Hello,

We make cylinder vacuum cleaners in the middle price range and need a floor nozzle for carpet and hard floors, 300,000 a year. It goes in the box with the cleaner, so cost matters, but it is also the piece that customers handle most.

The user should change between floors without bending down, with no more than 60 N in normal cleaning, when suction holds the head down with about 25 N. The setting must hold with 100 N on the head. On hard floors no fixed plastic may rub the floor in normal cleaning. On carpet it should also gather threads and hair.

One stroke should clean at least 220 mm. The head must pass between chair legs 320 mm apart and under furniture 85 mm off the floor. The whole nozzle may weigh 500 g. The sole must stay flat with the wand anywhere from 40 to 80 degrees to the floor, and twisting the wand a quarter turn either way should steer it.

It takes our 32 mm wand, which has a latch hole 7 mm wide and 6 mm long, starting 10 mm from its end. The wand must lock in and come free with one thumb. For storage, the nozzle slides into a slot on the cleaner: 8 mm wide, open at one end, in a 4 mm wall, with a space 14 mm wide and 5 mm deep behind it.

The cleaner moves 25 to 35 litres of air a second and pulls 0.2 bar with the mouth blocked. Please keep at least 500 mm² open from the sole's outlet to the wand.

People push and pull with up to 50 N, sometimes with one end of the head caught. They also step on the neck (750 N), lever the wand sideways (10 Nm) and force it against its upper stop (5 Nm).

Regards

# The design

## What the floor, the foot and the wand do to it

The worst lift comes with the mouth blocked. A channel 255 mm long and 18.6 mm wide at 0.2 bar is held down with 0.02 N/mm² × 255 × 18.6 = 95 N. I size the changeover for 100 N.

A 50 N push with one end caught acts about 130 mm off centre. With the neck's pivots 81.6 mm apart, one pin takes 25 + 50 × 130 / 81.6 = 105 N. A foot on the neck puts 375 N on each of two wheels.

## A wide, low head

The housing is 274 mm wide. A head at the 320 mm limit would touch both chair legs, and every extra millimetre adds to the sealed load and to the lever on the pivots.

The air leaves to the rear. An elbow on top of the shell would be simpler, but the crown is 47 mm high, the tube 37.5 mm thick, and the head rides 2.55 mm up on hard floors: 87 mm before any joint is added. With the outlet at the rear, the duct cover reaches 71 mm and the raised pedal 74 mm.

The sole's channel deepens from 3.5 mm at its ends to 14 mm in the middle, where the flow gathers. Lands 3.2 mm wide border it, and 13 degree ramps lead up to them. Two velour lint pickers, 83 by 10.5 mm, lie on the ramps with their pile leaning toward the channel. One stroke gathers threads and the return stroke sheds them into the air. One end is round and the other square, so they can't be glued in backwards.

## Brushes that come down level

For hard floors, a frame lowers two bristle strips, two felt end strips and four rollers by 6 mm. A frame hinged at the rear strip would need less guiding, but the strips are 74.4 mm apart: the front one would drop 6 mm and the rear one hardly at all. So the frame slides on two posts at x = ±116 mm, pressed by a cam near each end.

The bristles go from 3 mm behind the lands to 3 mm in front. The 12.5 mm rollers go from 3.45 mm behind to 2.55 mm in front, so they carry the head once the bristles bend. I keep this gap large on purpose: play and load use some of it up, and grit must still reach the channel.

Two springs of 0.7 mm wire raise the frame. Each gives about 0.71 N/mm: 3.6 N at 13 mm long and 7.8 N at 7 mm.

## A pedal that its load holds shut

A rocker pedal turns 35 degrees. Its tail reaches 52 mm, so the foot moves 52 × 0.61 = 32 mm for 6 mm of brush travel. With a tail of 47 mm, high friction would ask for 63 N, over the 60 N allowed. The rib that stops the tail on the housing sits 47 mm from the shaft: the pedal enters the housing's window from inside, and a rib at the very end would catch on its edge. A separate latch could hold the setting, but it adds a moving part and a second action. Instead, each cam passes the crest of a ridge on the frame and rests on a 14 degree slope beyond it. There the load's line passes the shaft by about 1.8 mm on the side that presses the pedal onto its stop.

The right cam is driven by a 4 mm square steel bar, about five times as stiff in twist as an 8.6 mm acetal rod. Pedal and cams are acetal, which slides on ABS without grease.

## Two joints in the neck

The link pivots in the head 11 mm above the lands. A pivot on the wheel axis would save a joint, but at 26.5 mm it gives drag 2.4 times the lever to tip the sole. The link dips 10 degrees one way and 4 the other. The barrel behind it tilts 60 degrees about the wheel axis. With the elbow bent 32 degrees, the wand can stand from 32 to 92 degrees. The elbow turns in the barrel's collar without a stop, which steers the head.

The wheels run on hollow 16 mm stubs with 2 mm walls. Under a foot, 375 N × 14.2 mm / 275 mm³ = 19 MPa, about half the 40 MPa at which ABS yields. A foot on the very edge of the link, 38.5 mm off centre, puts 667 N on one wheel and 34 MPa in its stub, which leaves little reserve.

## Air past the joints

Rigid ducts would need a rotary seal at each neck axis. One bellows bridges both. Its cuffs snap into housing and barrel, and at about 0.65 mm wall they leave a bore of at least 28 mm, 616 mm². The swivel has no seal ring: suction draws the flat end of the elbow onto a bulkhead.

The socket tapers from 32.6 to 32.15 mm over 48 mm, down to a shoulder. A sprung catch drops into the wand's hole. Opposite it, a T rail 11 mm wide on a 7.2 mm stem fits the cleaner's slot.

## Shapes that the moulds allow

At this volume nearly everything is injection moulded. Housing, sole, frame, link, cover, barrel and elbow are ABS. Wheels and hub caps are PP. Pedal, cam, rollers, swivel ring and catch are acetal.

The housing's bearings are open saddles, so they need no cross cores; one slide forms the hose seat. The sole's cavity meets the core in the throat. Slides form the fork eyes of the frame, the link's pins and the hollow stubs. In the elbow, two cores pass each other in the bend.

The bellows is blown LDPE and fits by its outside, which the mould sizes. Felt and velour are die-cut, the springs coiled, and the bar sawn, tumbled and plated.

## Bought parts

Bought in are the nylon strip brush in 256 mm lengths, two 3.5 × 25 mm and four 3.5 × 13 mm tapping screws, four 11 mm washers and five 2 × 14 mm grooved pins.

## Order of assembly

1. Snap the hose into the barrel, then into the housing. Lay the link over the stubs and clip on its cover.
2. Fit wheels, washers and screws, then the hub caps.
3. Press pedal and cam onto the bar and lay them in their saddles.
4. Fit rollers and strips to the frame. Lower it over the posts, and add springs, washers and screws.
5. Glue the lint pickers into the sole, and close the head with two screws.
6. Fit catch and swivel ring to the elbow, and snap it into the collar.

## Check against the brief

- **Cleaning width, 220 mm:** met, 255 mm.
- **Chair legs, 320 mm:** met, 274 mm.
- **Furniture, 85 mm:** met for the head, about 73 mm on the rollers and 74 mm with the pedal raised. The elbow rises above 85 mm at its socket, so the reach under furniture ends there.
- **Mass, 500 g:** met, about 430 g.
- **Wand angle and steering:** the joints meet it, with 32 to 92 degrees and no stop in the swivel. I estimate that the sole tips only when drag exceeds 0.9 of the hold-down force; to be tested.
- **Wand fit:** the 5.8 mm tooth enters the 7 mm hole, and one thumb lifts it. The seat is 0.15 mm wider than a 32 mm wand; I still need your wand's tolerance to show that it fits. The catch's hold at 50 N is to be tested.
- **Parking slot:** the rail fits, with 5.4 mm clear for the 4 mm wall and a head 2.8 mm thick in the 5 mm space; its hold is to be tested on the cleaner.
- **Changeover, 60 N:** to be tested. I estimate 36 N at the end of the tail, but 63 × 47 / 52 = 57 N with high friction, and about 104 N with the mouth sealed. Friction on the ridges decides it. That leaves only 3 N on a guessed friction, so the push on the tail, and on the nose for the way back, must still be measured. A shoe 5 mm short of the edge would need 63 N again, a miss: the ridges' ramps must become gentler or the tail longer.
- **Setting holds at 100 N:** the geometry locks it; the strength is to be tested. At that load the sole touches the floor and shares it.
- **No rubbing on hard floors:** to be tested. The gap is 2.55 mm unloaded, and I estimate 1.3 mm under 25 N.
- **Threads and hair:** to be tested.
- **Air passage, 500 mm²:** 616 mm² in the cuffs; the bellows at full bend is to be tested, as is the pressure loss at 25 to 35 litres a second.
- **0.2 bar:** to be tested, with the small leak at the swivel.
- **One end caught:** to be tested. Small corners at the link's pivots come close to the yield of ABS; they need a radius, which isn't in the model yet.
- **Foot on the neck:** 19 MPa in the stubs with the load shared, but 34 MPa with the foot on the link's edge, so the stubs need thicker walls; wheels and complete neck to be tested.
- **10 Nm sideways, 5 Nm on the stop:** to be tested. Taken by the pivots, 10 Nm is 10,000 / 81.6 = 123 N on each, more than the caught end gives, so size their radius for that. The tilt stop also comes close to yield in small corners, which must be rounded too.
- **Cost:** not costed. The processes suit 300,000 a year.

design.py (build123d, millimetres) builds the pieces and their assembly, and ends with product, the parts list, where each made piece names the folder of its shop programs. Its other words: bodies: what moves as one, the first standing still; joins: how the copies of a body hold; joints: a tree, each at 0 in the pose drawn; stops: copies that meet at the end of a range; followers: pushed along until they touch; springs: their two ends; order: each copy with the way it comes from, and how far; show: about six seconds of the product at work; part_of: the larger machine; yearly: how many are made in a year; spec: the ratings, loads, sizes and flows of such a product. Part 1 of 2:

FILE: design.py
from functools import cache
from math import copysign, cos, dist, radians, sin, tan

from build123d import *


# The head's own frame: z = 0 on the lands of the sole, +z toward the carpet, y = 0 in the channel, +y toward the wand.
WALL, RIB, PLAY = 2, 1.6, 0.15  # PLAY: a side, in running fits
DRAFT, FINE = 1, 0.6  # FINE: draft of ribs, posts and bores
LEAN, LIFT = 4, 72.15

# Housing
HALF, FRONT, REAR, REAR_MID, RIM, DEEP = 137, -46.5, 47, 54.5, -9, -72
FRONT_LEAN, REAR_LEAN, FRONT_R, REAR_R, EDGE_R = 18, 16, 6, 8, 4
CROWN_AT, CROWN_R = (30, 84), 131
HUMP = [(-36, 48, -25), (-20, 60, -51), (0, 68, -66), (25, 70, -70), (50, 70, -71.5)]  # y, width and z of the duct cover
HUMP_BACK = (0.6, 0.4, 0.3, 0, 0)  # its inside steps back by so much of the wall, which keeps the steep front even
NOTCH, SADDLE_X, HOOD, NOTCH_TOP = 39.2, 40.8, 38, -19
TRAY_W, TRAY_Z, TRAY_FLARE = 44, -38, 20  # a recess in which the pedal's tail lands
WELL, WELL_Y, WELL_TOP = (48, 21.6, 3), 9.2, -17  # the duct behind the throat
DUCT_Z, DUCT_D, STUB_END = -34, 30.4, 30  # the seats of the hose's cuffs
GUARD_Y, GUARD_GAP = 16, 0.6  # a rib from each side of the duct to the link's arm

# Sole
SOLE_X, SOLE_Y, SOLE_WALL, SKIRT, LAND, RAMP = 129.5, 34, 2.2, -7.2, 12.5, 13
CHANNEL_W, CHANNEL = 18.6, [(127.5, -3.5, 1.5), (121, -3.5, 1.5), (120, -6, 1.5), (88, -7.5, 5), (24, -14, 6)]  # x, z and corner radius of its floor
WINDOW, WINDOW_Z, NICK = (15, 16, 0.5), -9.4, (6, 4)
PICKER_L, PICKER_W, PICKER_T, PICKER_SUNK, PICKER_R = 83, 10.5, 1.5, 1.1, (5, 0.5)
SCREWS, SCREW_SEAT = [(-50, 5), (81.5, 5)], -7.5  # unevenly placed; the left one clears the pedal
SCREW_D, SCREW_HEAD = 3.5, 6.6
PILOT, PILOT_ENDS, LONG_SCREW, SHORT_SCREW = 2.9, (-35.5, -41), 25, 13
THROAT_TOP, THROAT_END, BOSS_TOP = -3.7, -20, -22

# Brush carrier, strips and rollers
PLATE, PLATE_TOP, RAIL, RAIL_H, END_RAIL_H = -17.8, -16, 1.2, 3, 2
OPENING, RIB_H, TIE_Y, GUIDE_X = (187, 65.6, 3), 7, 15.5, 50
TIPS, STRIP_Y, STRIP_L, STRIP_T, TUFT = -3, 37.2, 256, 3.2, 2
BACKING, LEDGE, SWELL = 5, 0.8, 1.2  # a strip's backing, its shoulder, and room at each end for the nylon to swell
SNAP_X, SNAP_W, SNAP_T, SNAP_H = (54, 112), 8, 1, 6.8  # the hooks that hold it in its groove
FELT_X, FELT_L, FELT_T = 131.5, 65, 3
ROLLER_X, ROLLER_Y, ROLLER_Z, ROLLER_D, ROLLER_W = 102.5, 22.8, -9.7, 12.5, 7.6
PIN_D, PIN_L = 2, 14  # of the rollers and the catch
POST_X, POST_D, POST_ROOT, SLOTS = 116, 7.6, -40, (0, 1.6)  # the right sleeve is slotted, for the two mouldings' shrinkage
CUP_D, CUP_FLOOR, SLEEVE_END, SPRING_SEAT = 11.8, -25.5, -39.5, -12.5
SPRING = dict(wire=0.7, outer=10.2, active_coils=4, free_length=18, fitted_length=SPRING_SEAT - CUP_FLOOR)

# Pedal: a rocker with the left cam moulded on, and the right cam, at the ends of a square steel shaft
SHAFT, BAR, HUB_R, HUB_L, JOURNALS = (-8, -34), 4, 4.3, 15, (-91, -54, 91)
GRIP = 0.08  # interference of the square seats, 2% of the bar
ARM, ARM_ROOT, NOSE_R, ARM_T = 17, 3.5, 2, 4.2  # the cams
CARPET, HARD_FLOOR, STROKE = 43, 8, 6  # their lean toward the rear in the two settings, and the carrier's travel
# Side view of the ridge under each cam, from the front: the slope that locks it, the crest, a gentle ramp under load, a steep one until the strips touch down
RIDGE = [(-9, PLATE_TOP), (-8, -20.5), (-4, -21.5), (0.9, -20.6), (11.1, PLATE_TOP)]
ROCKER_X, ROCKER_W, DISH_AT, DISH_R = -74, 28, (30, -86), 80  # the tread's tail never sinks below the housing's crown
NOSE, APRON, TAIL = (-25, 3), (30, 23), (47, 2.3)  # the rocker's three lips: reach from the shaft, and length
GUSSET = (-15, 37)
TREAD_END = 52  # the tread runs on past the tail's lip, which has to pass the housing's window in assembly

# Neck: link, cover and barrel have their origin on the wheel axis
AXLE_Y, AXLE_Z = 83, -26.5
AXLE_D, AXLE_END, AXLE_STEP, WASHER = 16, 50.2, 48, (3.7, 11, 0.8)  # hollow stubs, with a screw boss in each
PIVOT_Y, PIVOT_Z, PIVOT_D, HEEL = 22.5, -11, 6, 28  # close to the floor, so that drag doesn't tip the head
DIP, DROP, TILT = 10, 4, 60  # travel of the link each way, and of the barrel
LINK_X, CHEEK, EYE_R, SLIT = 38.5, 3.2, 24, 2.2
PANEL, SLOPE_FOOT, ARCH_Z, ARCH_R = -28.5, (-36, 7), -2, 22.8
SEAM, BACK, COVER_FRONT, COVER_IN = -20, -29, -38, 35.8  # the cover's floor lies level with the barrel's lip at full tilt
VAULT_D, VAULT_FLARE, SCOOP = 52, 12, (10, 19.5, 25)  # room for the bent hose in cover and barrel
CLIP_Y, CLIP_W, CLIP_TOP, BARB = -20, 16, -7, 0.6
# Sections of the barrel: y, width, top, bottom and corner radius
PILLOW = [(0, 69.8, 24, -34.5, 4), (12, 69.4, 23.5, -34.2, 5), (23, 68.5, 21.5, -33.6, 9), (32, 65, 17, -31, 15), (39, 46, 9, -24, 16)]
PILLOW_WALL, SIDE_WALL, BLEND_R, EAR_R, LIP = 2.2, 4, 6, 13, (15, -36)
COLLAR_D, COLLAR_BORE, BULKHEAD, COLLAR_END, PATCH = 49, 43.6, 44, 64, (28, 14, 0.5)
RING_Y, RING_W, RING_T, LUG_W, LUG_R = 53, 6, 1.4, 12, 23.5
HOSE_ROOM, HOSE_SEAT, SWIVEL_PLAY = 45, 38.5, 0.21
FOLD_R, FOLD_PITCH, FOLD_ANGLE, CREST_R, ROOT_R = 21, 8, 68, 1.4, 0.9
FIRST_FOLD, FOLDS, HOSE_WALL, CUFF_BARB = 45.5, 10, 0.65, (0.45, 4)  # the barbs' height and length
WHEEL_R, WHEEL_IN, TREAD_IN, WHEEL_OUT = 27.5, 41.5, 44, 55
HUB_IN, CAP_R, CAP_T, BEAD = 39, 18.3, 1.6, 0.4
LOBES, LOBE_AT, LOBE_R, CAP_DOME = 6, 8, 14, 1

# Elbow and catch: S (y) runs along the socket from its mouth, M (z) from its axis toward the catch
TUBE_D, BEND_R, BEND, SOCKET_L, SWIVEL = 37.5, 55, 32, 64, -35
# A sliding fit, down to a shoulder, for a standard 32 mm wand; its latch hole, 7 wide and 6 long, begins HOLE_AT from its end
SOCKET_D, SEAT_D, SOCKET_DEPTH, HOLE_AT = 32.6, 32.15, 48, 10
BEND_BORE, BELL_L = 32.8, 4.8
HOOK_FROM, HOOK_TO, HOOK_TOP, HOOK_W, GROOVE_W = -49, -5, -27, 11, 3.2
CATCH_S, CATCH_M, CATCH_W, CATCH_LIFT, CATCH_CHEEK = -21, 22.5, 10, 8, (-31, 17.5, 8.5)
CATCH_FLOOR, CATCH_SPRING_S, PEG = 18.5, -12, (3.4, 2.2)
CATCH_SPRING = dict(wire=0.5, outer=5, active_coils=4, free_length=8.5, fitted_length=6)

ROLLERS = [(x, y) for x in (-ROLLER_X, ROLLER_X) for y in (-ROLLER_Y, ROLLER_Y)]
POSTS = [(-POST_X, 0), (POST_X, 0)]
GUIDES = [(x, side * ((OPENING[1] - RIB) / 2 - 2 * PLAY)) for x in (-GUIDE_X, GUIDE_X) for side in (-1, 1)]
GROOVE_Y = STRIP_Y - STRIP_T / 2 - PLAY
SNAPS = [(end * x, side * GROOVE_Y) for x in SNAP_X for end in (-1, 1) for side in (-1, 1)]
SHAFT_END, TOOTH_S = ROCKER_X + ROCKER_W / 2, HOLE_AT - SOCKET_DEPTH + 0.3
PIVOT, BORE_Z = (PIVOT_Y - AXLE_Y, PIVOT_Z - AXLE_Z), DUCT_Z - AXLE_Z
EYE_END = ((EYE_R**2 - SEAM**2) ** 0.5, SEAM)
WELL_BACK, HOSE_END = WELL_Y + WELL[1] / 2, AXLE_Y + BULKHEAD + CUFF_BARB[1]
SPIGOT, FLANGE_R = COLLAR_END - BULKHEAD - 0.2, COLLAR_BORE / 2 - 0.3
SUB, CLIP, SIDES, O = Mode.SUBTRACT, Mode.INTERSECT, (-1, 1), [(0, 0)]
ALONG_X, ALONG_Y = Plane.YZ, Plane.ZX  # features along x are placed by (y, z), those along y by (z, x)


def slope(degrees):
    return tan(radians(degrees))


def turned(points, degrees, about=(0, 0)):
    """Points of a side view, turned about the cross axis and set off from about."""
    c, s = cos(radians(degrees)), sin(radians(degrees))
    return [(about[0] + u * c - v * s, about[1] + u * s + v * c) for u, v in points]


def pad(spots, size, z0, z1, draft=FINE, mode=Mode.ADD, on=Plane.XY):
    """Bosses, ribs or pockets that narrow by draft from z0 to z1. size, at z0: a diameter, or length, width and corner radius."""
    with BuildPart() as feature:
        for z, less in ((z0, 0), (z1, abs(z1 - z0) * slope(draft))):
            with BuildSketch(on.offset(z)):
                if not isinstance(size, tuple):
                    Circle(size / 2 - less)
                elif len(size) == 3:
                    RectangleRounded(size[0] - 2 * less, size[1] - 2 * less, size[2] - less)
                else:
                    Rectangle(size[0] - 2 * less, size[1] - 2 * less)
        loft(ruled=True)
    add([Pos(on.x_dir * u + on.y_dir * v) * feature.part for u, v in spots], mode=mode)


def across(points, half, x=0, draft=0, mode=Mode.ADD):
    """A side view (y, z), extruded to both sides of x."""
    extrude(Face(Wire.make_polygon([(x, y, z) for y, z in points])), half, both=True, taper=draft, mode=mode)


def spun(points, mode=Mode.ADD):
    """A section (r, z), revolved about z."""
    revolve(Face(Wire.make_polygon([(r, 0, z) for r, z in points])), Axis.Z, mode=mode)


def saddle(x, centre, d, top):
    """A bearing in a rib at x, open toward the sole."""
    pad([(x, centre[0])], (4, d + 2 * PLAY), centre[1], top, -DRAFT, SUB)
    pad([centre], d + 2 * PLAY, x - 2, x + 2, 0, SUB, ALONG_X)


@cache
def shell(inset):
    """The housing's body, so far inside its skin."""
    with BuildPart() as hump:  # covers the duct
        for (y, width, z), back in zip(HUMP, HUMP_BACK):
            with BuildSketch(Plane.XZ.offset(-y - inset * back)) as section, Locations((0, z + 20)):
                Trapezoid(width - 2 * inset, 40 - 2.2 * inset, 90 - 2 * DRAFT, rotation=180)
                fillet(section.vertices(), 16 - inset)
        loft()
        with Locations((0, HOOD + 1 + inset, RIM - 12)):
            Box(HALF, HALF, HALF, align=(Align.CENTER, Align.MAX, Align.MAX), mode=CLIP)
    with BuildPart() as body:
        for z in (RIM + inset, DEEP):
            side = HALF - inset - (RIM - z) * slope(DRAFT)
            front, rear = ((RIM - z) * slope(a) + inset / cos(radians(a)) for a in (FRONT_LEAN, REAR_LEAN))
            with BuildSketch(Plane.XY.offset(z)) as plan:
                with BuildLine():
                    Polyline((-side, REAR - rear), (-side, FRONT + front), (side, FRONT + front), (side, REAR - rear))
                    ThreePointArc((side, REAR - rear), (0, REAR_MID - rear), (-side, REAR - rear))
                make_face()
                fillet(plan.vertices().sort_by(Axis.Y)[:2], FRONT_R - inset)
                fillet([v for v in plan.vertices() if v.Y > 0], REAR_R - inset)
        loft(ruled=True)
        with Locations((0, *CROWN_AT)):
            Cylinder(CROWN_R - inset, 3 * HALF, rotation=(0, 90, 0), mode=CLIP)
        fillet(body.faces().filter_by(GeomType.CYLINDER).sort_by(SortBy.AREA)[-1].edges(), EDGE_R - inset)
        add(hump.part)
        grow = inset * (1 / cos(radians(TRAY_FLARE)) - slope(TRAY_FLARE))
        pad([(ROCKER_X, REAR)], (TRAY_W + 2 * grow, 2 * (REAR + grow), 6 + grow), TRAY_Z + inset, DEEP, -TRAY_FLARE, SUB)
    return body.part


def neck_notch():
    with BuildPart() as notch:
        pad([(0, HOOD + 20)], (2 * NOTCH, 40), DEEP, 0, -FINE)
    return notch.part


def make_housing():
    with BuildPart() as ribs:
        pad([(0, WELL_Y)], (WELL[0] + 2 * RIB, WELL[1] + 2 * RIB, WELL[2] + RIB), WELL_TOP, DEEP, -FINE)
        pad([(0, GUARD_Y)], (2 * (LINK_X - CHEEK - GUARD_GAP), RAIL), WELL_TOP, DEEP, -FINE)  # keeps the link's arms from springing out of their saddles
        pad([(0, WELL_Y)], WELL, WELL_TOP, DEEP, FINE, SUB)
        pad([(DUCT_Z, 0)], DUCT_D + 2 * RIB, STUB_END, WELL_BACK + 0.5, -FINE, on=ALONG_Y)  # the hose's cuff snaps through it
        pad([(DUCT_Z, 0)], DUCT_D - 0.2, WELL_Y, STUB_END, -FINE, SUB, ALONG_Y)
        pad(SCREWS, 2 * SCREW_D, BOSS_TOP, DEEP, -FINE)
        for spot, end in zip(SCREWS, PILOT_ENDS):
            pad([spot], PILOT, BOSS_TOP, end, FINE, SUB)
        pad(POSTS, CUP_D - 1, SLEEVE_END, DEEP, -FINE)  # guide posts, with a shoulder for the raised carrier; a washer on each seats its spring
        pad(POSTS, POST_D, SLEEVE_END, SPRING_SEAT)
        pad(POSTS, PILOT + 0.1, SPRING_SEAT, POST_ROOT, FINE, SUB)
        pad([(x, SHAFT[0]) for x in JOURNALS], (RIB, 16), SHAFT[1] + 7, DEEP, -FINE)
        for x in JOURNALS:
            saddle(x, SHAFT, 2 * HUB_R, NOTCH_TOP)
        for side in SIDES:
            pad([(side * (ROLLER_X + ARM_T / 2 + 1.2), SHAFT[0])], (RIB, 2 * HUB_R), SHAFT[1] + HUB_R, DEEP, -FINE)  # keeps the cam on the shaft
            # wall of the neck's notch, with the link's bearing, a gap for the carrier's rail, and the ledge that stops the link's heel
            pad([(side * SADDLE_X, 38)], (RIB, 52), RIM, DEEP, -FINE)
            across([(32, 0), (32.3, NOTCH_TOP), (41, NOTCH_TOP), (47, RIM), (47, 0)], 2, side * SADDLE_X, mode=SUB)
            saddle(side * SADDLE_X, (PIVOT_Y, PIVOT_Z), PIVOT_D, 0)
            pad([(side * (LINK_X - CHEEK / 2), 24)], (RIB, 32), PIVOT_Z - HEEL, DEEP, -FINE)
        add(shell(WALL / 2), mode=CLIP)
    front, rear = (SHAFT[0] + copysign(dist(lip, (0, 0)) + 0.5, lip[0]) for lip in (NOSE, APRON))
    with BuildPart() as housing:
        add(shell(0))
        add(shell(WALL), mode=SUB)
        pad([(ROCKER_X, (front + rear) / 2)], (ROCKER_W + 0.8, rear - front), NOTCH_TOP, DEEP, 0, SUB)  # the pedal's window
        add(ribs.part)
        add(neck_notch(), mode=SUB)
    return housing.part


def ramp(y):
    return -max(abs(y) - LAND, 0) * slope(RAMP)


def cut_ramps(drop):
    across([(y, ramp(y) - drop) for y in (-50, -LAND, LAND, 50)] + [(50, 10), (-50, 10)], HALF, mode=SUB)


def channel(grow=0):
    with BuildPart() as trough:
        for x, z, corner in [(-x, z, r) for x, z, r in CHANNEL] + CHANNEL[::-1]:
            with BuildSketch(ALONG_X.offset(x + copysign(grow, x) * (z > SKIRT))) as section:
                with Locations((0, 1)):
                    Trapezoid(CHANNEL_W + 2 * grow, 1 - z + grow, 88.5, rotation=180, align=(Align.CENTER, Align.MIN))
                fillet(section.vertices().group_by(Axis.Y)[0], corner + grow)
        loft(ruled=True)
        pad(O, (2 * (CHANNEL[0][0] + grow), SOLE_Y), 1, THROAT_END, 5, CLIP)
        if not grow:
            pad(SCREWS, SCREW_HEAD + 1.6, SCREW_SEAT, THROAT_END, -DRAFT, SUB)
            pad(SCREWS, SCREW_HEAD + 0.8, SCREW_SEAT, 1, -DRAFT)
    return trough.part


def sole_hollow():
    with BuildPart() as hollow:
        pad(O, (2 * (SOLE_X - WALL), 2 * (SOLE_Y - WALL)), SKIRT, 0, DRAFT)
        cut_ramps(SOLE_WALL)
    return hollow.part


def throat():
    with BuildPart() as passage:
        pad([(0, WELL_Y)], (WELL[0] - 4, WELL[1] - 4, 1.5), THROAT_END, THROAT_TOP)
    return passage.part


def windows():
    with BuildPart() as holes:
        pad(ROLLERS, WINDOW, WINDOW_Z, 1, -DRAFT)
    return holes.part


PICKERS = [Rot(0, 0, a) * Pos(0, LAND, 0) * Rot(-RAMP, 0, 0) * Pos(0, PICKER_W / 2 + 0.2, -PICKER_SUNK) for a in (0, 180)]


def make_lint_picker(play=0, flare=0):
    with BuildPart() as picker:
        with BuildSketch() as outline:
            Rectangle(PICKER_L + 2 * play, PICKER_W + 2 * play)
            fillet(outline.vertices().sort_by(Axis.X)[:2], PICKER_R[0])
            fillet(outline.vertices().sort_by(Axis.X)[-2:], PICKER_R[1])
        extrude(amount=PICKER_T, taper=-flare)
    return picker.part


def make_sole():
    edge = ROLLER_Y + WINDOW[1] / 2
    with BuildPart() as sole:
        pad(O, (2 * SOLE_X, 2 * SOLE_Y, 1), SKIRT, 1, DRAFT)
        add(sole_hollow(), mode=SUB)
        add(channel(WALL))
        pad(ROLLERS, (WINDOW[0] + 2 * RIB, WINDOW[1] + 2 * RIB, 2), WINDOW_Z, 0, -FINE)  # these rims stop the carrier
        # a shoulder stands on the housing's duct, and a spigot enters it
        for grow, end, draft in ((0.6, 0, -FINE), (-PLAY, THROAT_END, FINE)):
            pad([(0, WELL_Y)], (WELL[0] + 2 * grow, WELL[1] + 2 * grow, WELL[2] + grow), WELL_TOP, end, draft)
        pad([(DUCT_Z, 0)], DUCT_D + 2 * CUFF_BARB[0] + 0.8, WELL_Y, WELL_BACK + 1, 0, SUB, ALONG_Y)  # clears the hose's barb
        pad([(0, -TIE_Y)], (OPENING[0] - 3, RAIL), WELL_TOP, -WALL, -FINE)  # carries the pedal's load to the screws
        pad(GUIDES, (10, RIB), PLATE - RIB_H, -WALL, -FINE)  # with the posts, these keep the carrier from cocking
        pad([(x, y - copysign(3.6, y)) for x, y in GUIDES], (RIB, 8), PLATE - RIB_H + 1, -WALL, -FINE)
        pad(SCREWS, 2 * SCREW_D + 0.2, BOSS_TOP, SCREW_SEAT, -FINE)  # these stand on the housing's bosses
        # fingers keep the pedal's hubs and the link's pins in their saddles
        pad([(x, SHAFT[0]) for x in JOURNALS], (2.6, 7.4), SHAFT[1] + HUB_R + PLAY, -WALL, -FINE)
        pad([(side * SADDLE_X, PIVOT_Y) for side in SIDES], (RIB, 2 * PIVOT_D), PIVOT_Z + PIVOT_D / 2 + PLAY, -WALL, -FINE)
        y, z = NOSE[0] + WALL / 2, NOSE[1]  # a braced rib stops the rocker's nose
        land, *above = turned([(y, z), (y - 2, z), (y - 2, z - 3), (y + 2, z - 3), (y + 2, z)], -CARPET, SHAFT)
        pad([(ROCKER_X, land[0])], (ROCKER_W + 2, WALL), land[1] - 1.2, -WALL, -FINE)
        pad([(ROCKER_X + x, land[0] + 3.9) for x in (-10, 0, 10)], (RAIL, 9), land[1] + 1.5, -WALL, -FINE)
        across(above, ROCKER_W / 2 + WALL, ROCKER_X, mode=SUB)
        cut_ramps(0)
        fillet(sole.edges().filter_by(Axis.X).filter_by_position(Axis.Z, ramp(SOLE_Y) - 0.1, ramp(SOLE_Y) + 0.1).group_by(SortBy.LENGTH)[-1], 0.8)
        for cut in (channel(), throat(), windows()):
            add(cut, mode=SUB)
        pad(SCREWS, SCREW_D + 0.3, SCREW_SEAT, BOSS_TOP, -FINE, SUB)
        pad([(x, copysign(edge, y)) for x, y in ROLLERS], NICK, ramp(edge) - 1.4, 0, -DRAFT, SUB)
        add([place * make_lint_picker(0.1, RAMP + DRAFT) for place in PICKERS], mode=SUB)
    return sole.part


def oval(d, slot):
    return (d + slot, d, d / 2 - 0.05) if slot else d


def carrier_hollows():
    """The spring cups, and the opening, whose draft is that of the guides in it."""
    with BuildPart() as hollows:
        for spot, slot in zip(POSTS, SLOTS):
            pad([spot], oval(CUP_D, slot), CUP_FLOOR, PLATE_TOP, -FINE)
        pad(O, OPENING, PLATE_TOP, PLATE - RIB_H)
    return hollows.part


def snap_windows():  # under each hook's barb, and out through the plate
    barb = PLATE_TOP + BACKING + 0.1
    with BuildPart() as holes:
        pad(SNAPS, (SNAP_W, 3), barb, PLATE, -3)
        pad(O, (2 * HALF, 2 * GROOVE_Y), barb, PLATE, FINE, SUB)
    return holes.part

def make_carrier():
    hook = [(-SNAP_T - 0.1, 0), (PLAY + BARB, 0), (PLAY + BARB, BACKING + 0.5), (0, SNAP_H), (-SNAP_T, SNAP_H)]
    with BuildPart() as hooks:  # they spring over the backing of the bristle strips, and let it slide lengthwise
        for x, y in SNAPS:
            across([(y + copysign(1, y) * u, PLATE_TOP + v) for u, v in hook], SNAP_W, x)
        pad(SNAPS, (SNAP_W, SNAP_W), PLATE_TOP, PLATE_TOP + SNAP_H, mode=CLIP)
    with BuildPart() as carrier:
        for side in SIDES:
            across(RIDGE, ARM_T, side * ROLLER_X)
        pad([(side * ROLLER_X, 0) for side in SIDES], (ARM_T, SOLE_Y), PLATE_TOP, CUP_FLOOR, DRAFT, CLIP)
        with BuildSketch(Plane.XY.offset(PLATE)) as plan:
            Rectangle(2 * (FELT_X + RAIL) + FELT_T, 2 * (STRIP_Y + RAIL + PLAY) + STRIP_T)
            chamfer(plan.vertices(), 3.5)
        extrude(amount=PLATE_TOP - PLATE)
        for size, height, spots in (((STRIP_L + 2 * SWELL, STRIP_T + 2 * PLAY), RAIL_H, [(0, side * STRIP_Y) for side in SIDES]),
                                    ((FELT_T, FELT_L), END_RAIL_H, [(side * FELT_X, 0) for side in SIDES])):  # grooves for the strips
            pad(spots, (size[0] + 2 * RAIL, size[1] + 2 * RAIL), PLATE_TOP, PLATE_TOP + height, 0)
            pad(spots, size, PLATE_TOP, PLATE_TOP + height, 0, SUB)
        pad(SNAPS, (SNAP_W + 2 * RIB, 3 * RAIL), PLATE_TOP, PLATE_TOP + RAIL_H, 0, SUB)  # frees the hooks from the rail
        add(hooks.part)
        add(snap_windows(), mode=SUB)
        pad(O, (OPENING[0] + 2 * RIB, OPENING[1] + 2 * RIB, OPENING[2] + RIB), PLATE, PLATE - RIB_H)
        pad([(0, side * TIE_Y) for side in SIDES], (2 * (POST_X + WALL), RIB), PLATE, PLATE - RIB_H + 1)  # these tie the spring cups to the frame
        pad([(0, OPENING[1] / 2)], (2 * SADDLE_X + 5, 8), PLATE, PLATE - RIB_H, -10, SUB)  # the neck passes here
        pad(POSTS, (RIB, 2 * TIE_Y), PLATE, PLATE - RIB_H + 1)
        for spot, slot in zip(POSTS, SLOTS):
            pad([spot], oval(CUP_D + 2 * RIB, slot), PLATE, CUP_FLOOR - RIB)
            pad([spot], oval(POST_D + 2 * RIB, slot), CUP_FLOOR - RIB, SLEEVE_END)
            pad([spot], oval(POST_D + 2 * PLAY, slot), SLEEVE_END, CUP_FLOOR, FINE, SUB)
        add(carrier_hollows(), mode=SUB)
        pad(ROLLERS, (ROLLER_W + 0.4, 9), PLATE, PLATE_TOP, 0, SUB)
        for x, y in ROLLERS:  # forks with closed eyes, through which the pin is pressed
            pad([(x + side * (ROLLER_W / 2 + 1.8), y) for side in SIDES], (3.2, 5.6), PLATE_TOP, ROLLER_Z + 2.6)
            pad([(y, ROLLER_Z)], PIN_D, x - PIN_L, x + PIN_L, 0, SUB, ALONG_X)
    return carrier.part


def make_roller():
    r, w, bore = ROLLER_D / 2, ROLLER_W / 2, PIN_D / 2 + 0.1
    half = [(bore, w), (bore + 1.2, w), (bore + 1.3, 0.9), (r - 1.7, 0.9), (r - RIB, w), (r - 0.5, w), (r - 0.1, w - 0.4)]
    with BuildPart() as roller:
        spun(half + [(r, 0)] + [(u, -v) for u, v in half[::-1]])
    return roller.part


def make_bristle_strip():
    end, height = STRIP_L / 2, TIPS - PLATE_TOP
    with BuildPart() as strip:
        with BuildSketch(Plane.XZ):  # a backing, and filaments drawn as tufts
            gaps = [end - TUFT * k for k in range(1, STRIP_L // TUFT)]
            tufts = [p for x in gaps for p in ((x + 0.15, height), (x, BACKING + 0.5), (x - 0.15, height))]
            Polygon((end, 0), (end, height), *tufts, (-end, height), (-end, 0), align=None)
        extrude(amount=STRIP_T / 2, both=True)
        # on the side toward the sole, the backing has a shoulder beside the filaments' root
        across(turned([(0, 0), (LEDGE, 0), (0, 3)], 0, (-STRIP_T / 2, BACKING)), end, mode=SUB)
    return strip.part


def make_end_strip():
    with BuildPart() as strip:
        with BuildSketch():
            RectangleRounded(FELT_L, TIPS - PLATE_TOP, 0.5)
        extrude(amount=FELT_T)
    return strip.part


def make_spring(sizes):
    with BuildPart() as spring:
        with BuildSketch():
            Circle(sizes["outer"] / 2)
            Circle(sizes["outer"] / 2 - sizes["wire"], mode=SUB)
        extrude(amount=sizes["fitted_length"])
    return spring.part


def tread(inset):
    """The rocker's body, so far inside its skin: a dished top between two round ends."""
    with BuildPart() as body:
        with BuildSketch(ALONG_X.offset(ROCKER_X)) as side:
            with BuildLine():
                front, rear = -NOSE[0] - inset, TREAD_END - inset
                CenterArc((0, 0), front, 180, 90)
                Line((0, -front), (0, -rear))
                CenterArc((0, 0), rear, 270, 90)
                Line((rear, 0), (-front, 0))
            make_face()
            with Locations(DISH_AT):
                Circle(DISH_R + inset, mode=SUB)
            fillet([v for v in side.vertices() if v.Y < -1], 3 - inset)
        extrude(amount=ROCKER_W / 2, both=True)
        pad([(ROCKER_X, 0)], (ROCKER_W - 2 * inset, HALF), 0, DEEP, DRAFT, CLIP)
    return body.part


def square_seat(floor, mouth, mode=SUB):
    """A blind seat for the shaft, along x: it grips for two widths of the bar, then opens, and has a lead-in at its mouth."""
    size, out = (BAR - GRIP, BAR - GRIP), copysign(1, mouth - floor)
    pad(O, size, floor, floor + out * 2 * BAR, 0, mode, ALONG_X)
    pad(O, size, floor + out * 2 * BAR, mouth, -FINE, mode, ALONG_X)
    pad(O, size, mouth - out * 1.5, mouth, -15, mode, ALONG_X)


def lobe():
    with BuildPart() as arm:
        with BuildSketch(ALONG_X.offset(ARM_T / 2 - 0.1)):
            Circle(HUB_R + 0.2)
            Polygon((-ARM_ROOT, 0), (ARM_ROOT, 0), (NOSE_R, ARM), (-NOSE_R, ARM), align=None)
            with Locations((0, ARM)):
                Circle(NOSE_R)
        extrude(amount=0.2 - ARM_T, taper=FINE)
    return arm.part


def hub_core(mode=SUB):
    """Hollows the hub between the rocker and its cam."""
    pad(O, HUB_R, ROCKER_X - ROCKER_W / 2 + WALL + 0.2, -ROLLER_X - ARM_T, -FINE, mode, ALONG_X)


def make_pedal():
    with BuildPart() as pedal:
        add(Rot(0, 0, 180) * Pos(ROLLER_X, 0, 0) * lobe())
        pad([(-ROLLER_X, 0)], (ARM_T - 0.2, 4 * HUB_R), -HUB_R - 1, 2 * ARM, FINE, CLIP)
        add(tread(0))
        add(tread(WALL), mode=SUB)
        pad([(ROCKER_X, NOSE[0] + WALL / 2)], (ROCKER_W, WALL), 0, NOSE[1])  # the nose stops on the sole
        pad([(ROCKER_X, TAIL[0] - WALL / 2)], (ROCKER_W - 1, WALL), -6, TAIL[1])  # and the tail, by a rib under its tread, on the housing
        reach, lip = APRON  # it fills the housing's window under the raised tail; a gusset on each side stiffens the rocker
        pad([(ROCKER_X, reach - 1.4)], (ROCKER_W - 1, WALL), -5, lip)
        pad([(ROCKER_X + side * (ROCKER_W - WALL) / 2, sum(GUSSET) / 2) for side in SIDES], (WALL, GUSSET[1] - GUSSET[0]), 0, lip)
        for end, tip in zip(GUSSET, (reach - 3, reach)):
            across([(end, 0.5), (tip, lip + 1), (end, lip + 1)], ROCKER_W / 2 + WALL, ROCKER_X, mode=SUB)
        pad(O, 2 * HUB_R, ROCKER_X - ROCKER_W / 2 + WALL, -ROLLER_X, 0, on=ALONG_X)
        pad(O, 2 * HUB_R, SHAFT_END - WALL, SHAFT_END + HUB_L - 2, 0, on=ALONG_X)
        hub_core()
        square_seat(SHAFT_END, SHAFT_END + HUB_L - 2)
    return pedal.part


def make_cam():
    with BuildPart() as cam:
        add(lobe())
        pad(O, 2 * HUB_R + 0.2, 0.1 - ARM_T / 2, -HUB_L, on=ALONG_X)
        square_seat(0, -HUB_L)
    return cam.part


def make_shaft():
    with BuildPart() as shaft:
        Box(ROLLER_X - SHAFT_END, BAR, BAR, align=(Align.MIN, Align.CENTER, Align.CENTER))
    return shaft.part


def link_body():
    """The link's side view, across its width. Its arms pass over the carrier's rail and hook down to the pivot."""
    hook = [(9, -9.3), (4.5, 2), (2.5, 4.3), (-2.5, 4.3), (-4.5, 2), (-15.3, -PIVOT[1])]
    heel = turned([(-13, -HEEL), (-7, -HEEL)], -DROP)  # meets the housing's ledge
    shoulder = turned([(HOOD - 0.2 - PIVOT_Y, z) for z in (0.5 - HEEL, -9 - HEEL)], DIP)  # meets the edge of the housing's notch
    with BuildPart() as body:
        with BuildSketch(ALONG_X) as side:
            with BuildLine():
                Polyline((0, EYE_R), (PANEL, EYE_R), SLOPE_FOOT, *turned(hook + heel + shoulder, 0, PIVOT), (COVER_FRONT, SEAM), EYE_END)
                ThreePointArc(EYE_END, (EYE_R, 0), (0, EYE_R))
            make_face()
            fillet([v for v in side.vertices() if v.X == PANEL], 4)
        extrude(amount=LINK_X, both=True)
    return body.part


def clip_window(side):
    with BuildPart() as hole:
        pad([(CLIP_Y, CLIP_TOP - 1.4)], (CLIP_W + 0.4, 3.4), side * (LINK_X - RIB), side * LINK_X, 0, on=ALONG_X)
    return hole.part


def make_link():
    inner, under = LINK_X - CHEEK, EYE_R - CHEEK
    with BuildPart() as room:
        across([(-80, -25), (30, -25), (30, 30), (-SLIT, 30), (-SLIT, under), (PANEL + RIB, under), (SLOPE_FOOT[0] + 2.6, 7.5),
                (-45, 7.5), (-45, 30), (-80, 30)], LINK_X)
        pad([(0, -25)], (2 * inner, 120), EYE_R + 1, -25, -FINE, CLIP)
    with BuildPart() as link:
        add(link_body())
        fillet([e for e in link.edges() if abs(e.center().X) > inner and e.center().Z > SLOPE_FOOT[1] and e.center().Y > SLOPE_FOOT[0]], 0.8)
        add(room.part, mode=SUB)
        pad([(ARCH_Z, 0)], 2 * ARCH_R, PANEL + 2, SLOPE_FOOT[0] - 2, -22, SUB, ALONG_Y)
        for side in SIDES:  # pivot pins, open eyes, and pockets for the cover's clips
            pad([PIVOT], PIVOT_D, side * LINK_X, side * (SADDLE_X + RIB), on=ALONG_X)
            pad([(side * LINK_X, 0)], (10, AXLE_D + 2 * PLAY), 0, SEAM, -FINE, SUB)
            pad([(side * inner, CLIP_Y)], (3.8, CLIP_W + 0.4), CLIP_TOP + 0.3, SEAM, -FINE, SUB)
            add(clip_window(side), mode=SUB)
        pad(O, AXLE_D + 2 * PLAY, -LINK_X, LINK_X, 0, SUB, ALONG_X)
    return link.part


def vault(grow=0):
    with BuildPart() as cone:
        pad([(BORE_Z, 0)], VAULT_D + 2 * grow, COVER_FRONT - 2, CLIP_Y, -VAULT_FLARE, on=ALONG_Y)
    return cone.part


def cover_room():  # the barrel's lip stops on its rear edge, each side of the vault
    root, lip = turned([(0, -EAR_R), LIP], -TILT)
    with BuildPart() as room:
        across([(COVER_FRONT - 5, SEAM), (COVER_FRONT - 5, BACK + WALL), (EYE_R, BACK + WALL), (EYE_R, SEAM)], LINK_X)
        across([root, lip, (lip[0], DEEP), (EYE_R, DEEP), (EYE_R, root[1])], LINK_X)
        pad(O, (2 * COVER_IN, 100), SEAM, DEEP, DRAFT, CLIP)
    return room.part


def make_link_cover():
    with BuildPart() as cover:
        add(vault(WALL))
        with BuildSketch(ALONG_X) as outline:
            Polygon((COVER_FRONT, SEAM), (COVER_FRONT, BACK), (-8, BACK), (EYE_END[0], SEAM - 1), EYE_END, align=None)
            fillet([v for v in outline.vertices() if v.X == -8], 30)
        extrude(amount=LINK_X, both=True)
        pad(O, (2 * LINK_X, 100), SEAM, DEEP, DRAFT, CLIP)
        across(turned([(0, 1), (0, -30), (-20, -30), (-20, 4)], DIP, (COVER_FRONT, SEAM)), LINK_X, mode=SUB)  # clears the hood
        add(cover_room(), mode=SUB)
        add(vault(), mode=SUB)
        for side in SIDES:  # tongues close the link's eyes, and clips hold them there
            pad([(side * (COVER_IN + 1.3), 0)], (2.6, AXLE_D + 2 * PLAY), SEAM, -4.5)
            pad([(side * (COVER_IN + 0.65), CLIP_Y)], (1.3, CLIP_W), SEAM, CLIP_TOP)
            with BuildSketch(Plane.XZ.offset(-CLIP_Y)):
                barb = [(0.6, -3), (1.4 + BARB, -3), (1.4 + BARB, -2.4), (1.15, 0), (0.6, 0)]
                Polygon(*[(side * (COVER_IN + u), CLIP_TOP + v) for u, v in barb[::side]], align=None)
            extrude(amount=CLIP_W / 2 - 0.2, both=True)
        pad(O, AXLE_D + 2 * PLAY, -LINK_X, LINK_X, 0, SUB, ALONG_X)
    return cover.part


def pillow(inset):
    """The barrel's body, so far inside its skin; its sides, which carry the axles, are thicker."""
    with BuildPart() as body:
        for (y, width, top, bottom, corner), forward in zip(PILLOW, (0, 0, 0.15, 0.45, 0.8)):
            with BuildSketch(ALONG_Y.offset(y - inset * forward)), Locations(((top + bottom) / 2, 0)):
                RectangleRounded(top - bottom - 2 * inset, width - 2 * inset * SIDE_WALL / PILLOW_WALL, corner - inset)
        loft()
    return body.part


def barrel_mouth():  # cut back for the tilt, and scooped for the bent hose
    with BuildPart() as mouth:
        across([(0, -EAR_R), LIP, (LIP[0], DEEP), (-20, DEEP), (-20, -EAR_R)], LINK_X)
        with BuildSketch(Plane.XY.offset(DEEP)), Locations((0, SCOOP[0])):
            Ellipse(*SCOOP[1:])
        extrude(amount=SEAM - DEEP)
    return mouth.part


def stub_axle():  # along z: a tube with a coved root, round the screw's boss
    r, root = AXLE_D / 2, PILLOW[0][1] / 2 + 0.4
    tube = [(0, root - 2), (r + 2, root - 2), (r, root), (r, AXLE_STEP), (r - WALL, AXLE_STEP), (r - WALL - 0.15, root)]
    with BuildPart() as stub:
        spun(tube + [(SCREW_D + 0.15, root), (SCREW_D, AXLE_END), (PILOT / 2, AXLE_END), (PILOT / 2 - 0.15, root), (0, root)])
    return stub.part


def collar_window(side):
    with BuildPart() as hole:
        pad([(RING_Y + RING_W / 2 - 0.2, BORE_Z)], (RING_W + 0.4, LUG_W + 2.4, 1), side * 20, side * AXLE_END, -DRAFT, on=ALONG_X)
    return hole.part


def make_barrel():
    side_x, bore = PILLOW[0][1] / 2, [(BORE_Z, 0)]
    with BuildPart() as patch:  # shallow panel on the collar
        pad([(BORE_Z + COLLAR_D / 2, 0)], (COLLAR_D / 2, PATCH[0]), COLLAR_END, COLLAR_END - PATCH[1], DRAFT, on=ALONG_Y)
        pad(bore, COLLAR_D - 2 * PATCH[2], COLLAR_END, BULKHEAD, -DRAFT, SUB, ALONG_Y)
    with BuildPart() as ears:
        pad([(0, side * (side_x - SIDE_WALL / 2)) for side in SIDES], (3 * EAR_R, SIDE_WALL), 0, -EAR_R, DRAFT, on=ALONG_Y)
        pad(O, 2 * EAR_R, -LINK_X, LINK_X, 0, CLIP, ALONG_X)
    with BuildPart() as barrel:
        pad(bore, COLLAR_D, COLLAR_END, PILLOW[2][0] - 3, -DRAFT, on=ALONG_Y)
        fillet(barrel.edges().sort_by(Axis.Y)[-1], 0.8)
        add(patch.part, mode=SUB)
        add(pillow(0))
        fillet(barrel.edges(Select.NEW), BLEND_R)
        add(pillow(PILLOW_WALL), mode=SUB)
        pad(bore, HOSE_ROOM, BULKHEAD - WALL, PILLOW[1][0], -FINE, SUB, ALONG_Y)
        pad(bore, HOSE_ROOM + WALL, BULKHEAD - WALL, BULKHEAD + 1, 0, on=ALONG_Y)
        pad(bore, COLLAR_BORE, COLLAR_END, BULKHEAD, FINE, SUB, ALONG_Y)
        pad(bore, DUCT_D + 2 * RIB, HOSE_SEAT, BULKHEAD - WALL, -DRAFT, on=ALONG_Y)  # the hose's cuff snaps through it
        pad(bore, DUCT_D, BULKHEAD, HOSE_SEAT, -FINE, SUB, ALONG_Y)
        add(barrel_mouth(), mode=SUB)
        add(ears.part)
        for side in SIDES:
            add(Rot(0, side * 90, 0) * stub_axle())
            pad([(EYE_R - 1.5, side * 22)], (1.3, 14), 0, -SLIT, 0, on=ALONG_Y)  # stops against the link's panel
            add(collar_window(side), mode=SUB)
    return barrel.part


def hose_section(over):
    """Half the bellows as blown, in (r, z), with z the head's y; its cuffs run on by over. Only their outsides, which the mould sizes, fit anything."""
    r, (barb, reach), front, rear = DUCT_D / 2, CUFF_BARB, WELL_BACK - 0.4, AXLE_Y + BULKHEAD
    cuff = [(r, 0), (r + barb, 0), (r + barb, 1), (r - 0.4, reach), (r - 0.4, reach + over), (0, reach + over)]
    shoulder = [(r, STUB_END + 0.1), (r + barb, STUB_END + 0.1), (r + barb, STUB_END + 2), (r, STUB_END + 3.5)]
    apex = FOLD_R + CREST_R / cos(radians(FOLD_ANGLE)) - CREST_R
    half = (apex - r) / slope(FOLD_ANGLE)
    folds = [(u, FIRST_FOLD + k * FOLD_PITCH + v) for k in range(FOLDS) for u, v in ((r, -half), (apex, 0), (r, half))]
    with BuildSketch() as section:
        Polygon(*[(u, front - v) for u, v in cuff[::-1]], *shoulder, *folds, *[(u, rear + v) for u, v in cuff], align=None)
        fillet([v for v in section.vertices() if v.X == r and folds[0][1] <= v.Y <= folds[-1][1]], ROOT_R)
        fillet(section.vertices().group_by(Axis.X)[-1], CREST_R)
    return section.sketch


def make_hose():  # the cuffs come out about 0.65 thick, which leaves a bore of 28 or more
    with BuildSketch() as bore:
        add(hose_section(2))
        offset(amount=-HOSE_WALL)
        Rectangle(DUCT_D / 2, 2 * HOSE_END, align=(Align.CENTER, Align.MIN))
    with BuildPart() as hose:
        with BuildSketch(Plane.XZ):
            add(hose_section(0))
            add(bore.sketch, mode=SUB)
        revolve(axis=Axis.Z)
    return hose.part


def lobes(play, mode):
    with BuildSketch(Plane.XY.offset(WHEEL_OUT - CAP_T)) as outline:
        with PolarLocations(LOBE_AT, LOBES):
            Circle(LOBE_R + play)
    extrude(outline.sketch, CAP_T + CAP_DOME, mode=mode)


def make_wheel():
    hub, face, web, lip, hub_end = AXLE_D / 2 + PLAY + 0.1, WHEEL_OUT - 3, HUB_IN + 0.8, AXLE_STEP + 0.3, AXLE_END - 0.2
    with BuildPart() as wheel:  # its hub runs on the stub and, by a lip under the washer, on the screw's boss
        back = [(SCREW_D + 0.2, lip), (hub - 0.1, lip), (hub, HUB_IN), (hub + WALL, HUB_IN), (hub + WALL + 0.8, web), (CAP_R + WALL, web),
                (CAP_R + WALL + 0.3, face), (WHEEL_R - WALL - 0.2, face), (WHEEL_R - WALL, WHEEL_IN)]
        cup = [(CAP_R, WHEEL_OUT), (CAP_R, face - 0.6), (CAP_R + BEAD + 0.1, face - 1.2), (CAP_R + 0.15, web + WALL),
               (hub + WALL, web + WALL), (hub + 1.8, hub_end), (SCREW_D + 0.2, hub_end)]
        tread = [(WHEEL_R - 0.8, WHEEL_IN), (WHEEL_R - 0.75, TREAD_IN), (WHEEL_R, TREAD_IN), (WHEEL_R - 0.25, WHEEL_OUT)]
        spun(back + tread + cup)
        outer, inner = wheel.edges().filter_by(GeomType.CIRCLE).sort_by(SortBy.RADIUS)[-2:]
        fillet(outer, 2.5)
        fillet(inner, 0.6)
        lobes(0.2, SUB)
    return wheel.part


def make_hub_cap():
    back, rim = WHEEL_OUT - CAP_T, LOBE_AT + LOBE_R + 0.5
    with BuildPart() as cap:
        with BuildSketch(Plane.XZ):
            with BuildLine():
                TangentArc((0, WHEEL_OUT + CAP_DOME), (rim, WHEEL_OUT - 0.2), tangent=(1, 0))
                Polyline((rim, WHEEL_OUT - 0.2), (rim, back), (CAP_R - WALL, back), (6, back + CAP_DOME), (0, back + CAP_DOME), (0, WHEEL_OUT + CAP_DOME))
            make_face()
        revolve(axis=Axis.Z)
        lobes(0, CLIP)
        skirt = [(-1.3, 0), (-1.2, -5), (-0.2, -5), (BEAD, -3.2), (BEAD, -2.7), (0, -2.1), (0, 0)]  # with a snap bead
        spun(turned(skirt, 0, (CAP_R, back)))
    return cap.part


def make_swivel_ring():  # split, with two lugs that spring into the collar's windows
    r = FLANGE_R
    with BuildPart() as ring:
        spun([(r - 1, 0.8), (r - 0.2, 0.8), (LUG_R - 0.1, 4), (LUG_R, RING_W), (r - 1, RING_W)])
        pad(O, (2 * COLLAR_D, LUG_W), RING_W, 0, DRAFT, CLIP)
        pad(O, 2 * r, RING_W, 0)
        pad(O, 2 * (r - RING_T), RING_W, 0, FINE, SUB)
        pad([(0, r)], (LUG_W, 10), RING_W, 0, -DRAFT, SUB)
    return ring.part


def bend_plane(angle, on=0):
    """Across the elbow, so far round its bend from the socket and then straight on."""
    y, z = turned([(-on, -BEND_R)], -angle, (-SOCKET_L, BEND_R))[0]
    return Plane((0, y, z), x_dir=(1, 0, 0), z_dir=(0, -cos(radians(angle)), sin(radians(angle))))

def bent_tube(d, spigot):
    """Socket, bend and spigot as one body; spigot is a section (r, z), with z into the collar."""
    with BuildPart() as end:
        spun([(0, 0), (d / 2, 0), *spigot, (0, spigot[-1][1])])
    with BuildPart() as tube:
        with BuildSketch(bend_plane(0)):
            Circle(d / 2)
        revolve(axis=Axis((0, -SOCKET_L, BEND_R), (-1, 0, 0)), revolution_arc=BEND)
        pad(O, d, -SOCKET_L, 0, 0, on=ALONG_Y)
        add(bend_plane(BEND) * end.part)
    return tube.part

def elbow_bores():  # two cores, both drawn along the socket, pass each other in the bend
    waist = SPIGOT - BELL_L
    start = bend_plane(BEND, waist)
    bore = bent_tube(BEND_BORE, [(BEND_BORE / 2, waist)])
    with BuildPart() as socket:
        pad(O, SEAT_D - 1.3, -SOCKET_DEPTH, -2 * SOCKET_L, on=ALONG_Y)
        add(bore, mode=CLIP)
        for d, y in ((SOCKET_D, 0), (SEAT_D, -SOCKET_DEPTH)):
            with BuildSketch(ALONG_Y.offset(y)):
                Circle(d / 2)
        loft(ruled=True)
    with BuildPart() as spigot:
        for on, d in ((0, BEND_BORE - 0.2), (SOCKET_L, BEND_BORE - 1.8)):
            with BuildSketch(Plane(start.origin + (0, on, 0), start.x_dir, start.z_dir)):
                Circle(d / 2)
        loft(ruled=True)
        pad(O, 2 * HALF, -SOCKET_L - 3, HALF, 0, SUB, ALONG_Y)
        add(bore, mode=CLIP)
        pad(O, BEND_BORE - 0.2, waist, SPIGOT, -BEND - 3, on=bend_plane(BEND))
    return socket.part, spigot.part


def hook_groove():
    with BuildPart() as groove:
        pad([(0, (HOOK_FROM + HOOK_TO) / 2 + 3)], (GROOVE_W, HOOK_TO - HOOK_FROM), 0.1 - TUBE_D / 2, -HALF, -DRAFT)
    return groove.part


def catch_room():
    with BuildPart() as room:
        pad([(0, CATCH_CHEEK[0])], (CATCH_W + 0.4, 52), CATCH_FLOOR, HALF, -FINE)
        pad([(0, TOOTH_S + 2.2)], (6.6, 8), CATCH_FLOOR, SOCKET_D / 2 - 2, DRAFT)
    return room.part


def make_elbow():
    r, top, root, ring = TUBE_D / 2, HOOK_TOP, TUBE_D / 2 - 0.5, COLLAR_END - RING_Y + 0.1
    # two flanges, one each side of the ring, and a bell run in the collar; suction draws the bell's flat end onto the bulkhead, which seals the joint
    outer, inner, rim = (COLLAR_BORE / 2 - z * slope(FINE) - SWIVEL_PLAY for z in (2, ring + 2, SPIGOT))
    flanges = [p for z, tip in ((0.4, outer), (ring, inner)) for p in ((root, z), (tip, z + 0.25), (tip, z + 1.85), (root, z + 2.1))]
    bell = [(root, SPIGOT - BELL_L - 0.5), (rim, SPIGOT - 2.6), (rim, SPIGOT - 0.8), (rim - 0.5, SPIGOT)]
    with BuildPart() as hook:  # parking hook: a T rail, shut at its front end
        nose = [(HOOK_FROM + 3.2, top + 2.8), (HOOK_FROM + 3.2, 2 - r), (HOOK_FROM - 0.5, 2 - r), (HOOK_FROM, top + 2), (HOOK_FROM + 2, top)]
        across(nose + [(HOOK_TO - 1.5, top), (HOOK_TO, top + 1.4), (HOOK_TO - 1.5, top + 2.8)], HOOK_W / 2, draft=3)
        fillet([e for e in hook.edges() if abs(e.center().X) > HOOK_W / 3], 0.8)
        across([(HOOK_FROM + 1, 1.5 - r), (HOOK_FROM + 2.4, top + 1), (HOOK_TO - 4, top + 1), (HOOK_TO - 6, 1.5 - r)], GROOVE_W / 2 + WALL, draft=2)
    with BuildPart() as elbow:
        add(bent_tube(TUBE_D, [(r, 0.4), *flanges[1:], *bell]))
        fillet(elbow.faces().filter_by(GeomType.PLANE).sort_by(Axis.Y)[-1].edges(), 1)
        add(hook.part)
        with BuildSketch(ALONG_X):  # cheeks of the catch
            with Locations((CATCH_CHEEK[0], CATCH_FLOOR + 2.5)):
                Ellipse(*CATCH_CHEEK[1:])
            with Locations((CATCH_S, r - 2.5)):
                Rectangle(80, 20, align=(Align.CENTER, Align.MAX), mode=SUB)
        extrude(amount=PIN_L / 2 + 0.4, both=True)
        pad([(CATCH_S, CATCH_M)], PIN_D, -CATCH_W, CATCH_W, 0, SUB, ALONG_X)
        for cut in (hook_groove(), catch_room(), *elbow_bores()):
            add(cut, mode=SUB)
        pad([(0, CATCH_SPRING_S)], PEG[0], CATCH_FLOOR - 0.5, CATCH_FLOOR + PEG[1], DRAFT)  # holds the catch's spring
    return elbow.part


def make_catch():  # its origin is on its pin
    tooth, floor, reach = TOOTH_S - CATCH_S, CATCH_FLOOR - CATCH_M, CATCH_SPRING_S - CATCH_S
    seat, stop = floor + CATCH_SPRING["fitted_length"], floor + PEG[1] + (reach + PEG[0] / 2) * sin(radians(CATCH_LIFT))
    under = [(-31, floor), (-7.5, floor), (-3, -2.6), (0, -2.8), (2.6, -1.6), (5.5, seat), (13, seat), (15.5, seat - 0.5)]  # its flat lies on the window as a lid
    over = [(16, seat + 1), (13, seat + 2.6), (5, seat + 2.8), (0, 3.2), (-8, -0.4), (-20, -1.6), (-31, floor + 1.5)]
    with BuildPart() as catch:
        across(under + over, CATCH_W / 2, draft=DRAFT)
        # the tooth's back nearly follows its swing, so that it drops in without end play, and a pull draws it in
        across(turned([(-0.9, 0.5), (0.5, -4.1), (1.5, -4.1), (5.1, -1.9), (5.5, 0.5)], 0, (tooth, floor)), 2.9, draft=DRAFT)
        pad([(tooth + 2.2, floor - 1.2)], 2, -CATCH_W, CATCH_W, 0, SUB, ALONG_X)  # cores its root
        pad([(0, reach)], PEG[0], seat + 1, stop, 0)  # holds the spring and stops the thumb
        pad(O, PIN_D + 0.3, -CATCH_W, CATCH_W, 0, SUB, ALONG_X)
    return catch.part


def make_screw(length):
    with BuildPart() as screw:
        spun([(0, -length), (0.35, -length), (SCREW_D / 2, 2.8 - length), (SCREW_D / 2, 0), (SCREW_HEAD / 2, 0), (SCREW_HEAD / 2, 1.7), (2.25, 2.9), (0, 2.9)])
        for size in ((3.6, 0.8), (0.8, 3.6)):
            pad(O, size, 2.9, 1.4, 0, SUB)
    return screw.part


def make_washer():
    with BuildPart() as washer:
        Cylinder(WASHER[1] / 2, WASHER[2], align=(Align.CENTER, Align.CENTER, Align.MIN))
        Hole(WASHER[0] / 2)
    return washer.part


def make_pin():
    with BuildPart() as pin:
        pad(O, PIN_D, 0, PIN_L, 0)
        chamfer(pin.edges().filter_by(GeomType.CIRCLE), 0.2)
    return pin.part


HEAD = Pos(0, 0, LIFT) * Rot(LEAN, 0, 0)
PEDAL = HEAD * Pos(0, *SHAFT) * Rot(-CARPET, 0, 0)
NECK = HEAD * Pos(0, AXLE_Y, AXLE_Z)
ELBOW = NECK * Pos(0, COLLAR_END, BORE_Z) * Rot(0, SWIVEL, 0)
WAND = ELBOW * Rot(90, 0, 180) * bend_plane(BEND).location.inverse()
WHEELS = [NECK * Rot(0, angle, 0) for angle in (-90, 90)]

if __name__ == "__main__":
    roller, pin, washer, wheel, hub_cap = make_roller(), make_pin(), make_washer(), make_wheel(), make_hub_cap()
    picker, bristles, felt, spring = make_lint_picker(), make_bristle_strip(), make_end_strip(), make_spring(SPRING)
    short_screw = make_screw(SHORT_SCREW)
    assembly = Compound(children=[
        HEAD * make_housing(),  # Housing-1
        HEAD * make_sole(),  # Sole-1
        *[HEAD * place * picker for place in PICKERS],  # Lint picker
        *[HEAD * Pos(x, y, SCREW_SEAT) * make_screw(LONG_SCREW) for x, y in SCREWS],  # Sole screw
        HEAD * make_carrier(),  # Carrier-1
        *[HEAD * Rot(0, 0, a) * Pos(0, STRIP_Y, PLATE_TOP) * bristles for a in (180, 0)],  # Bristle strip
        *[HEAD * Pos(x - FELT_T / 2, 0, (TIPS + PLATE_TOP) / 2) * Plane.YZ.location * felt for x in (-FELT_X, FELT_X)],  # End strip
        *[HEAD * Pos(x, y, ROLLER_Z) * Rot(0, 90, 0) * roller for x, y in ROLLERS],  # Roller
        *[HEAD * Pos(x - PIN_L / 2, y, ROLLER_Z) * Rot(0, 90, 0) * pin for x, y in ROLLERS],  # Roller pin
        *[HEAD * Pos(x, y, CUP_FLOOR) * spring for x, y in POSTS],  # Return spring
        *[HEAD * Pos(x, y, SPRING_SEAT + WASHER[2]) * short_screw for x, y in POSTS],  # Post screw
        PEDAL * make_pedal(),  # Pedal-1
        PEDAL * Pos(SHAFT_END, 0, 0) * make_shaft(),  # Shaft-1
        PEDAL * Pos(ROLLER_X, 0, 0) * make_cam(),  # Cam-1
        HEAD * Pos(0, 0, DUCT_Z) * Rot(-90, 0, 0) * make_hose(),  # Hose-1
        NECK * make_link(),  # Link-1
        NECK * make_link_cover(),  # Link cover-1
        NECK * make_barrel(),  # Barrel-1
        *[place * wheel for place in WHEELS],  # Wheel
        *[place * hub_cap for place in WHEELS],  # Hub cap
        *[place * Pos(0, 0, AXLE_END) * washer for place in WHEELS],  # Washer
        *[HEAD * Pos(x, y, SPRING_SEAT) * washer for x, y in POSTS],  # Washer
        *[place * Pos(0, 0, AXLE_END + WASHER[2]) * short_screw for place in WHEELS],  # Wheel screw
        NECK * Pos(0, RING_Y, BORE_Z) * Rot(-90, 0, 0) * make_swivel_ring(),  # Swivel ring-1
        WAND * make_elbow(),  # Elbow-1
        WAND * Pos(0, CATCH_S, CATCH_M) * make_catch(),  # Catch-1
        WAND * Pos(-PIN_L / 2, CATCH_S, CATCH_M) * Rot(0, 90, 0) * pin,  # Catch pin-1
        WAND * Pos(0, CATCH_SPRING_S, CATCH_FLOOR) * make_spring(CATCH_SPRING),  # Catch spring-1
    ])


def at(frame, *point):
    return tuple((frame * Pos(*point)).position)


def way(frame, *direction):
    return tuple(Vector(at(frame, *direction)) - frame.position)


def copies(name, *numbers):
    return [f"{name}-{n}" for n in numbers]


def made(material, finish):
    return {"material": material, "finish": finish}


def hinge(name, on, moves, frame, point, axis=(1, 0, 0), **more):
    return {"name": name, "type": "hinge", "on": on, "moves": moves, "at": at(frame, *point), "axis": way(frame, *axis), **more}


def put(names, frame, direction, travel):
    return {"put": names, "from": way(frame, *direction), "travel": travel}


GREY, BLACK, UP, DOWN, AFT, SIDE = "#434343 plastic", "#111111 plastic", (0, 0, 1), (0, 0, -1), (0, 1, 0), (1, 0, 0)
MADE = {
    "Housing": made("ABS", GREY), "Sole": made("ABS", BLACK), "Carrier": made("ABS", BLACK), "Pedal": made("acetal (POM)", GREY),
    "Shaft": made("steel C45", "zinc steel"), "Cam": made("acetal (POM)", GREY),
    "Roller": made("acetal (POM)", "#383838 plastic"), "End strip": made("felt", "#8c8c8c felt"),
    "Lint picker": made("fabric", "#c2c2c2 fabric"),  # backed velour, whose pile leans toward the channel
    "Return spring": made("spring steel", "steel"),
    "Hose": made("LDPE", "#b8b8b8 plastic") | {"flexible": True},
    "Link": made("ABS", GREY), "Link cover": made("ABS", GREY), "Barrel": made("ABS", GREY), "Wheel": made("PP", GREY), "Hub cap": made("PP", GREY),
    "Swivel ring": made("acetal (POM)", GREY) | {"flexible": True}, "Elbow": made("ABS", GREY), "Catch": made("acetal (POM)", GREY),
    "Catch spring": made("spring steel", "steel"),
}
SWING = CARPET - HARD_FLOOR
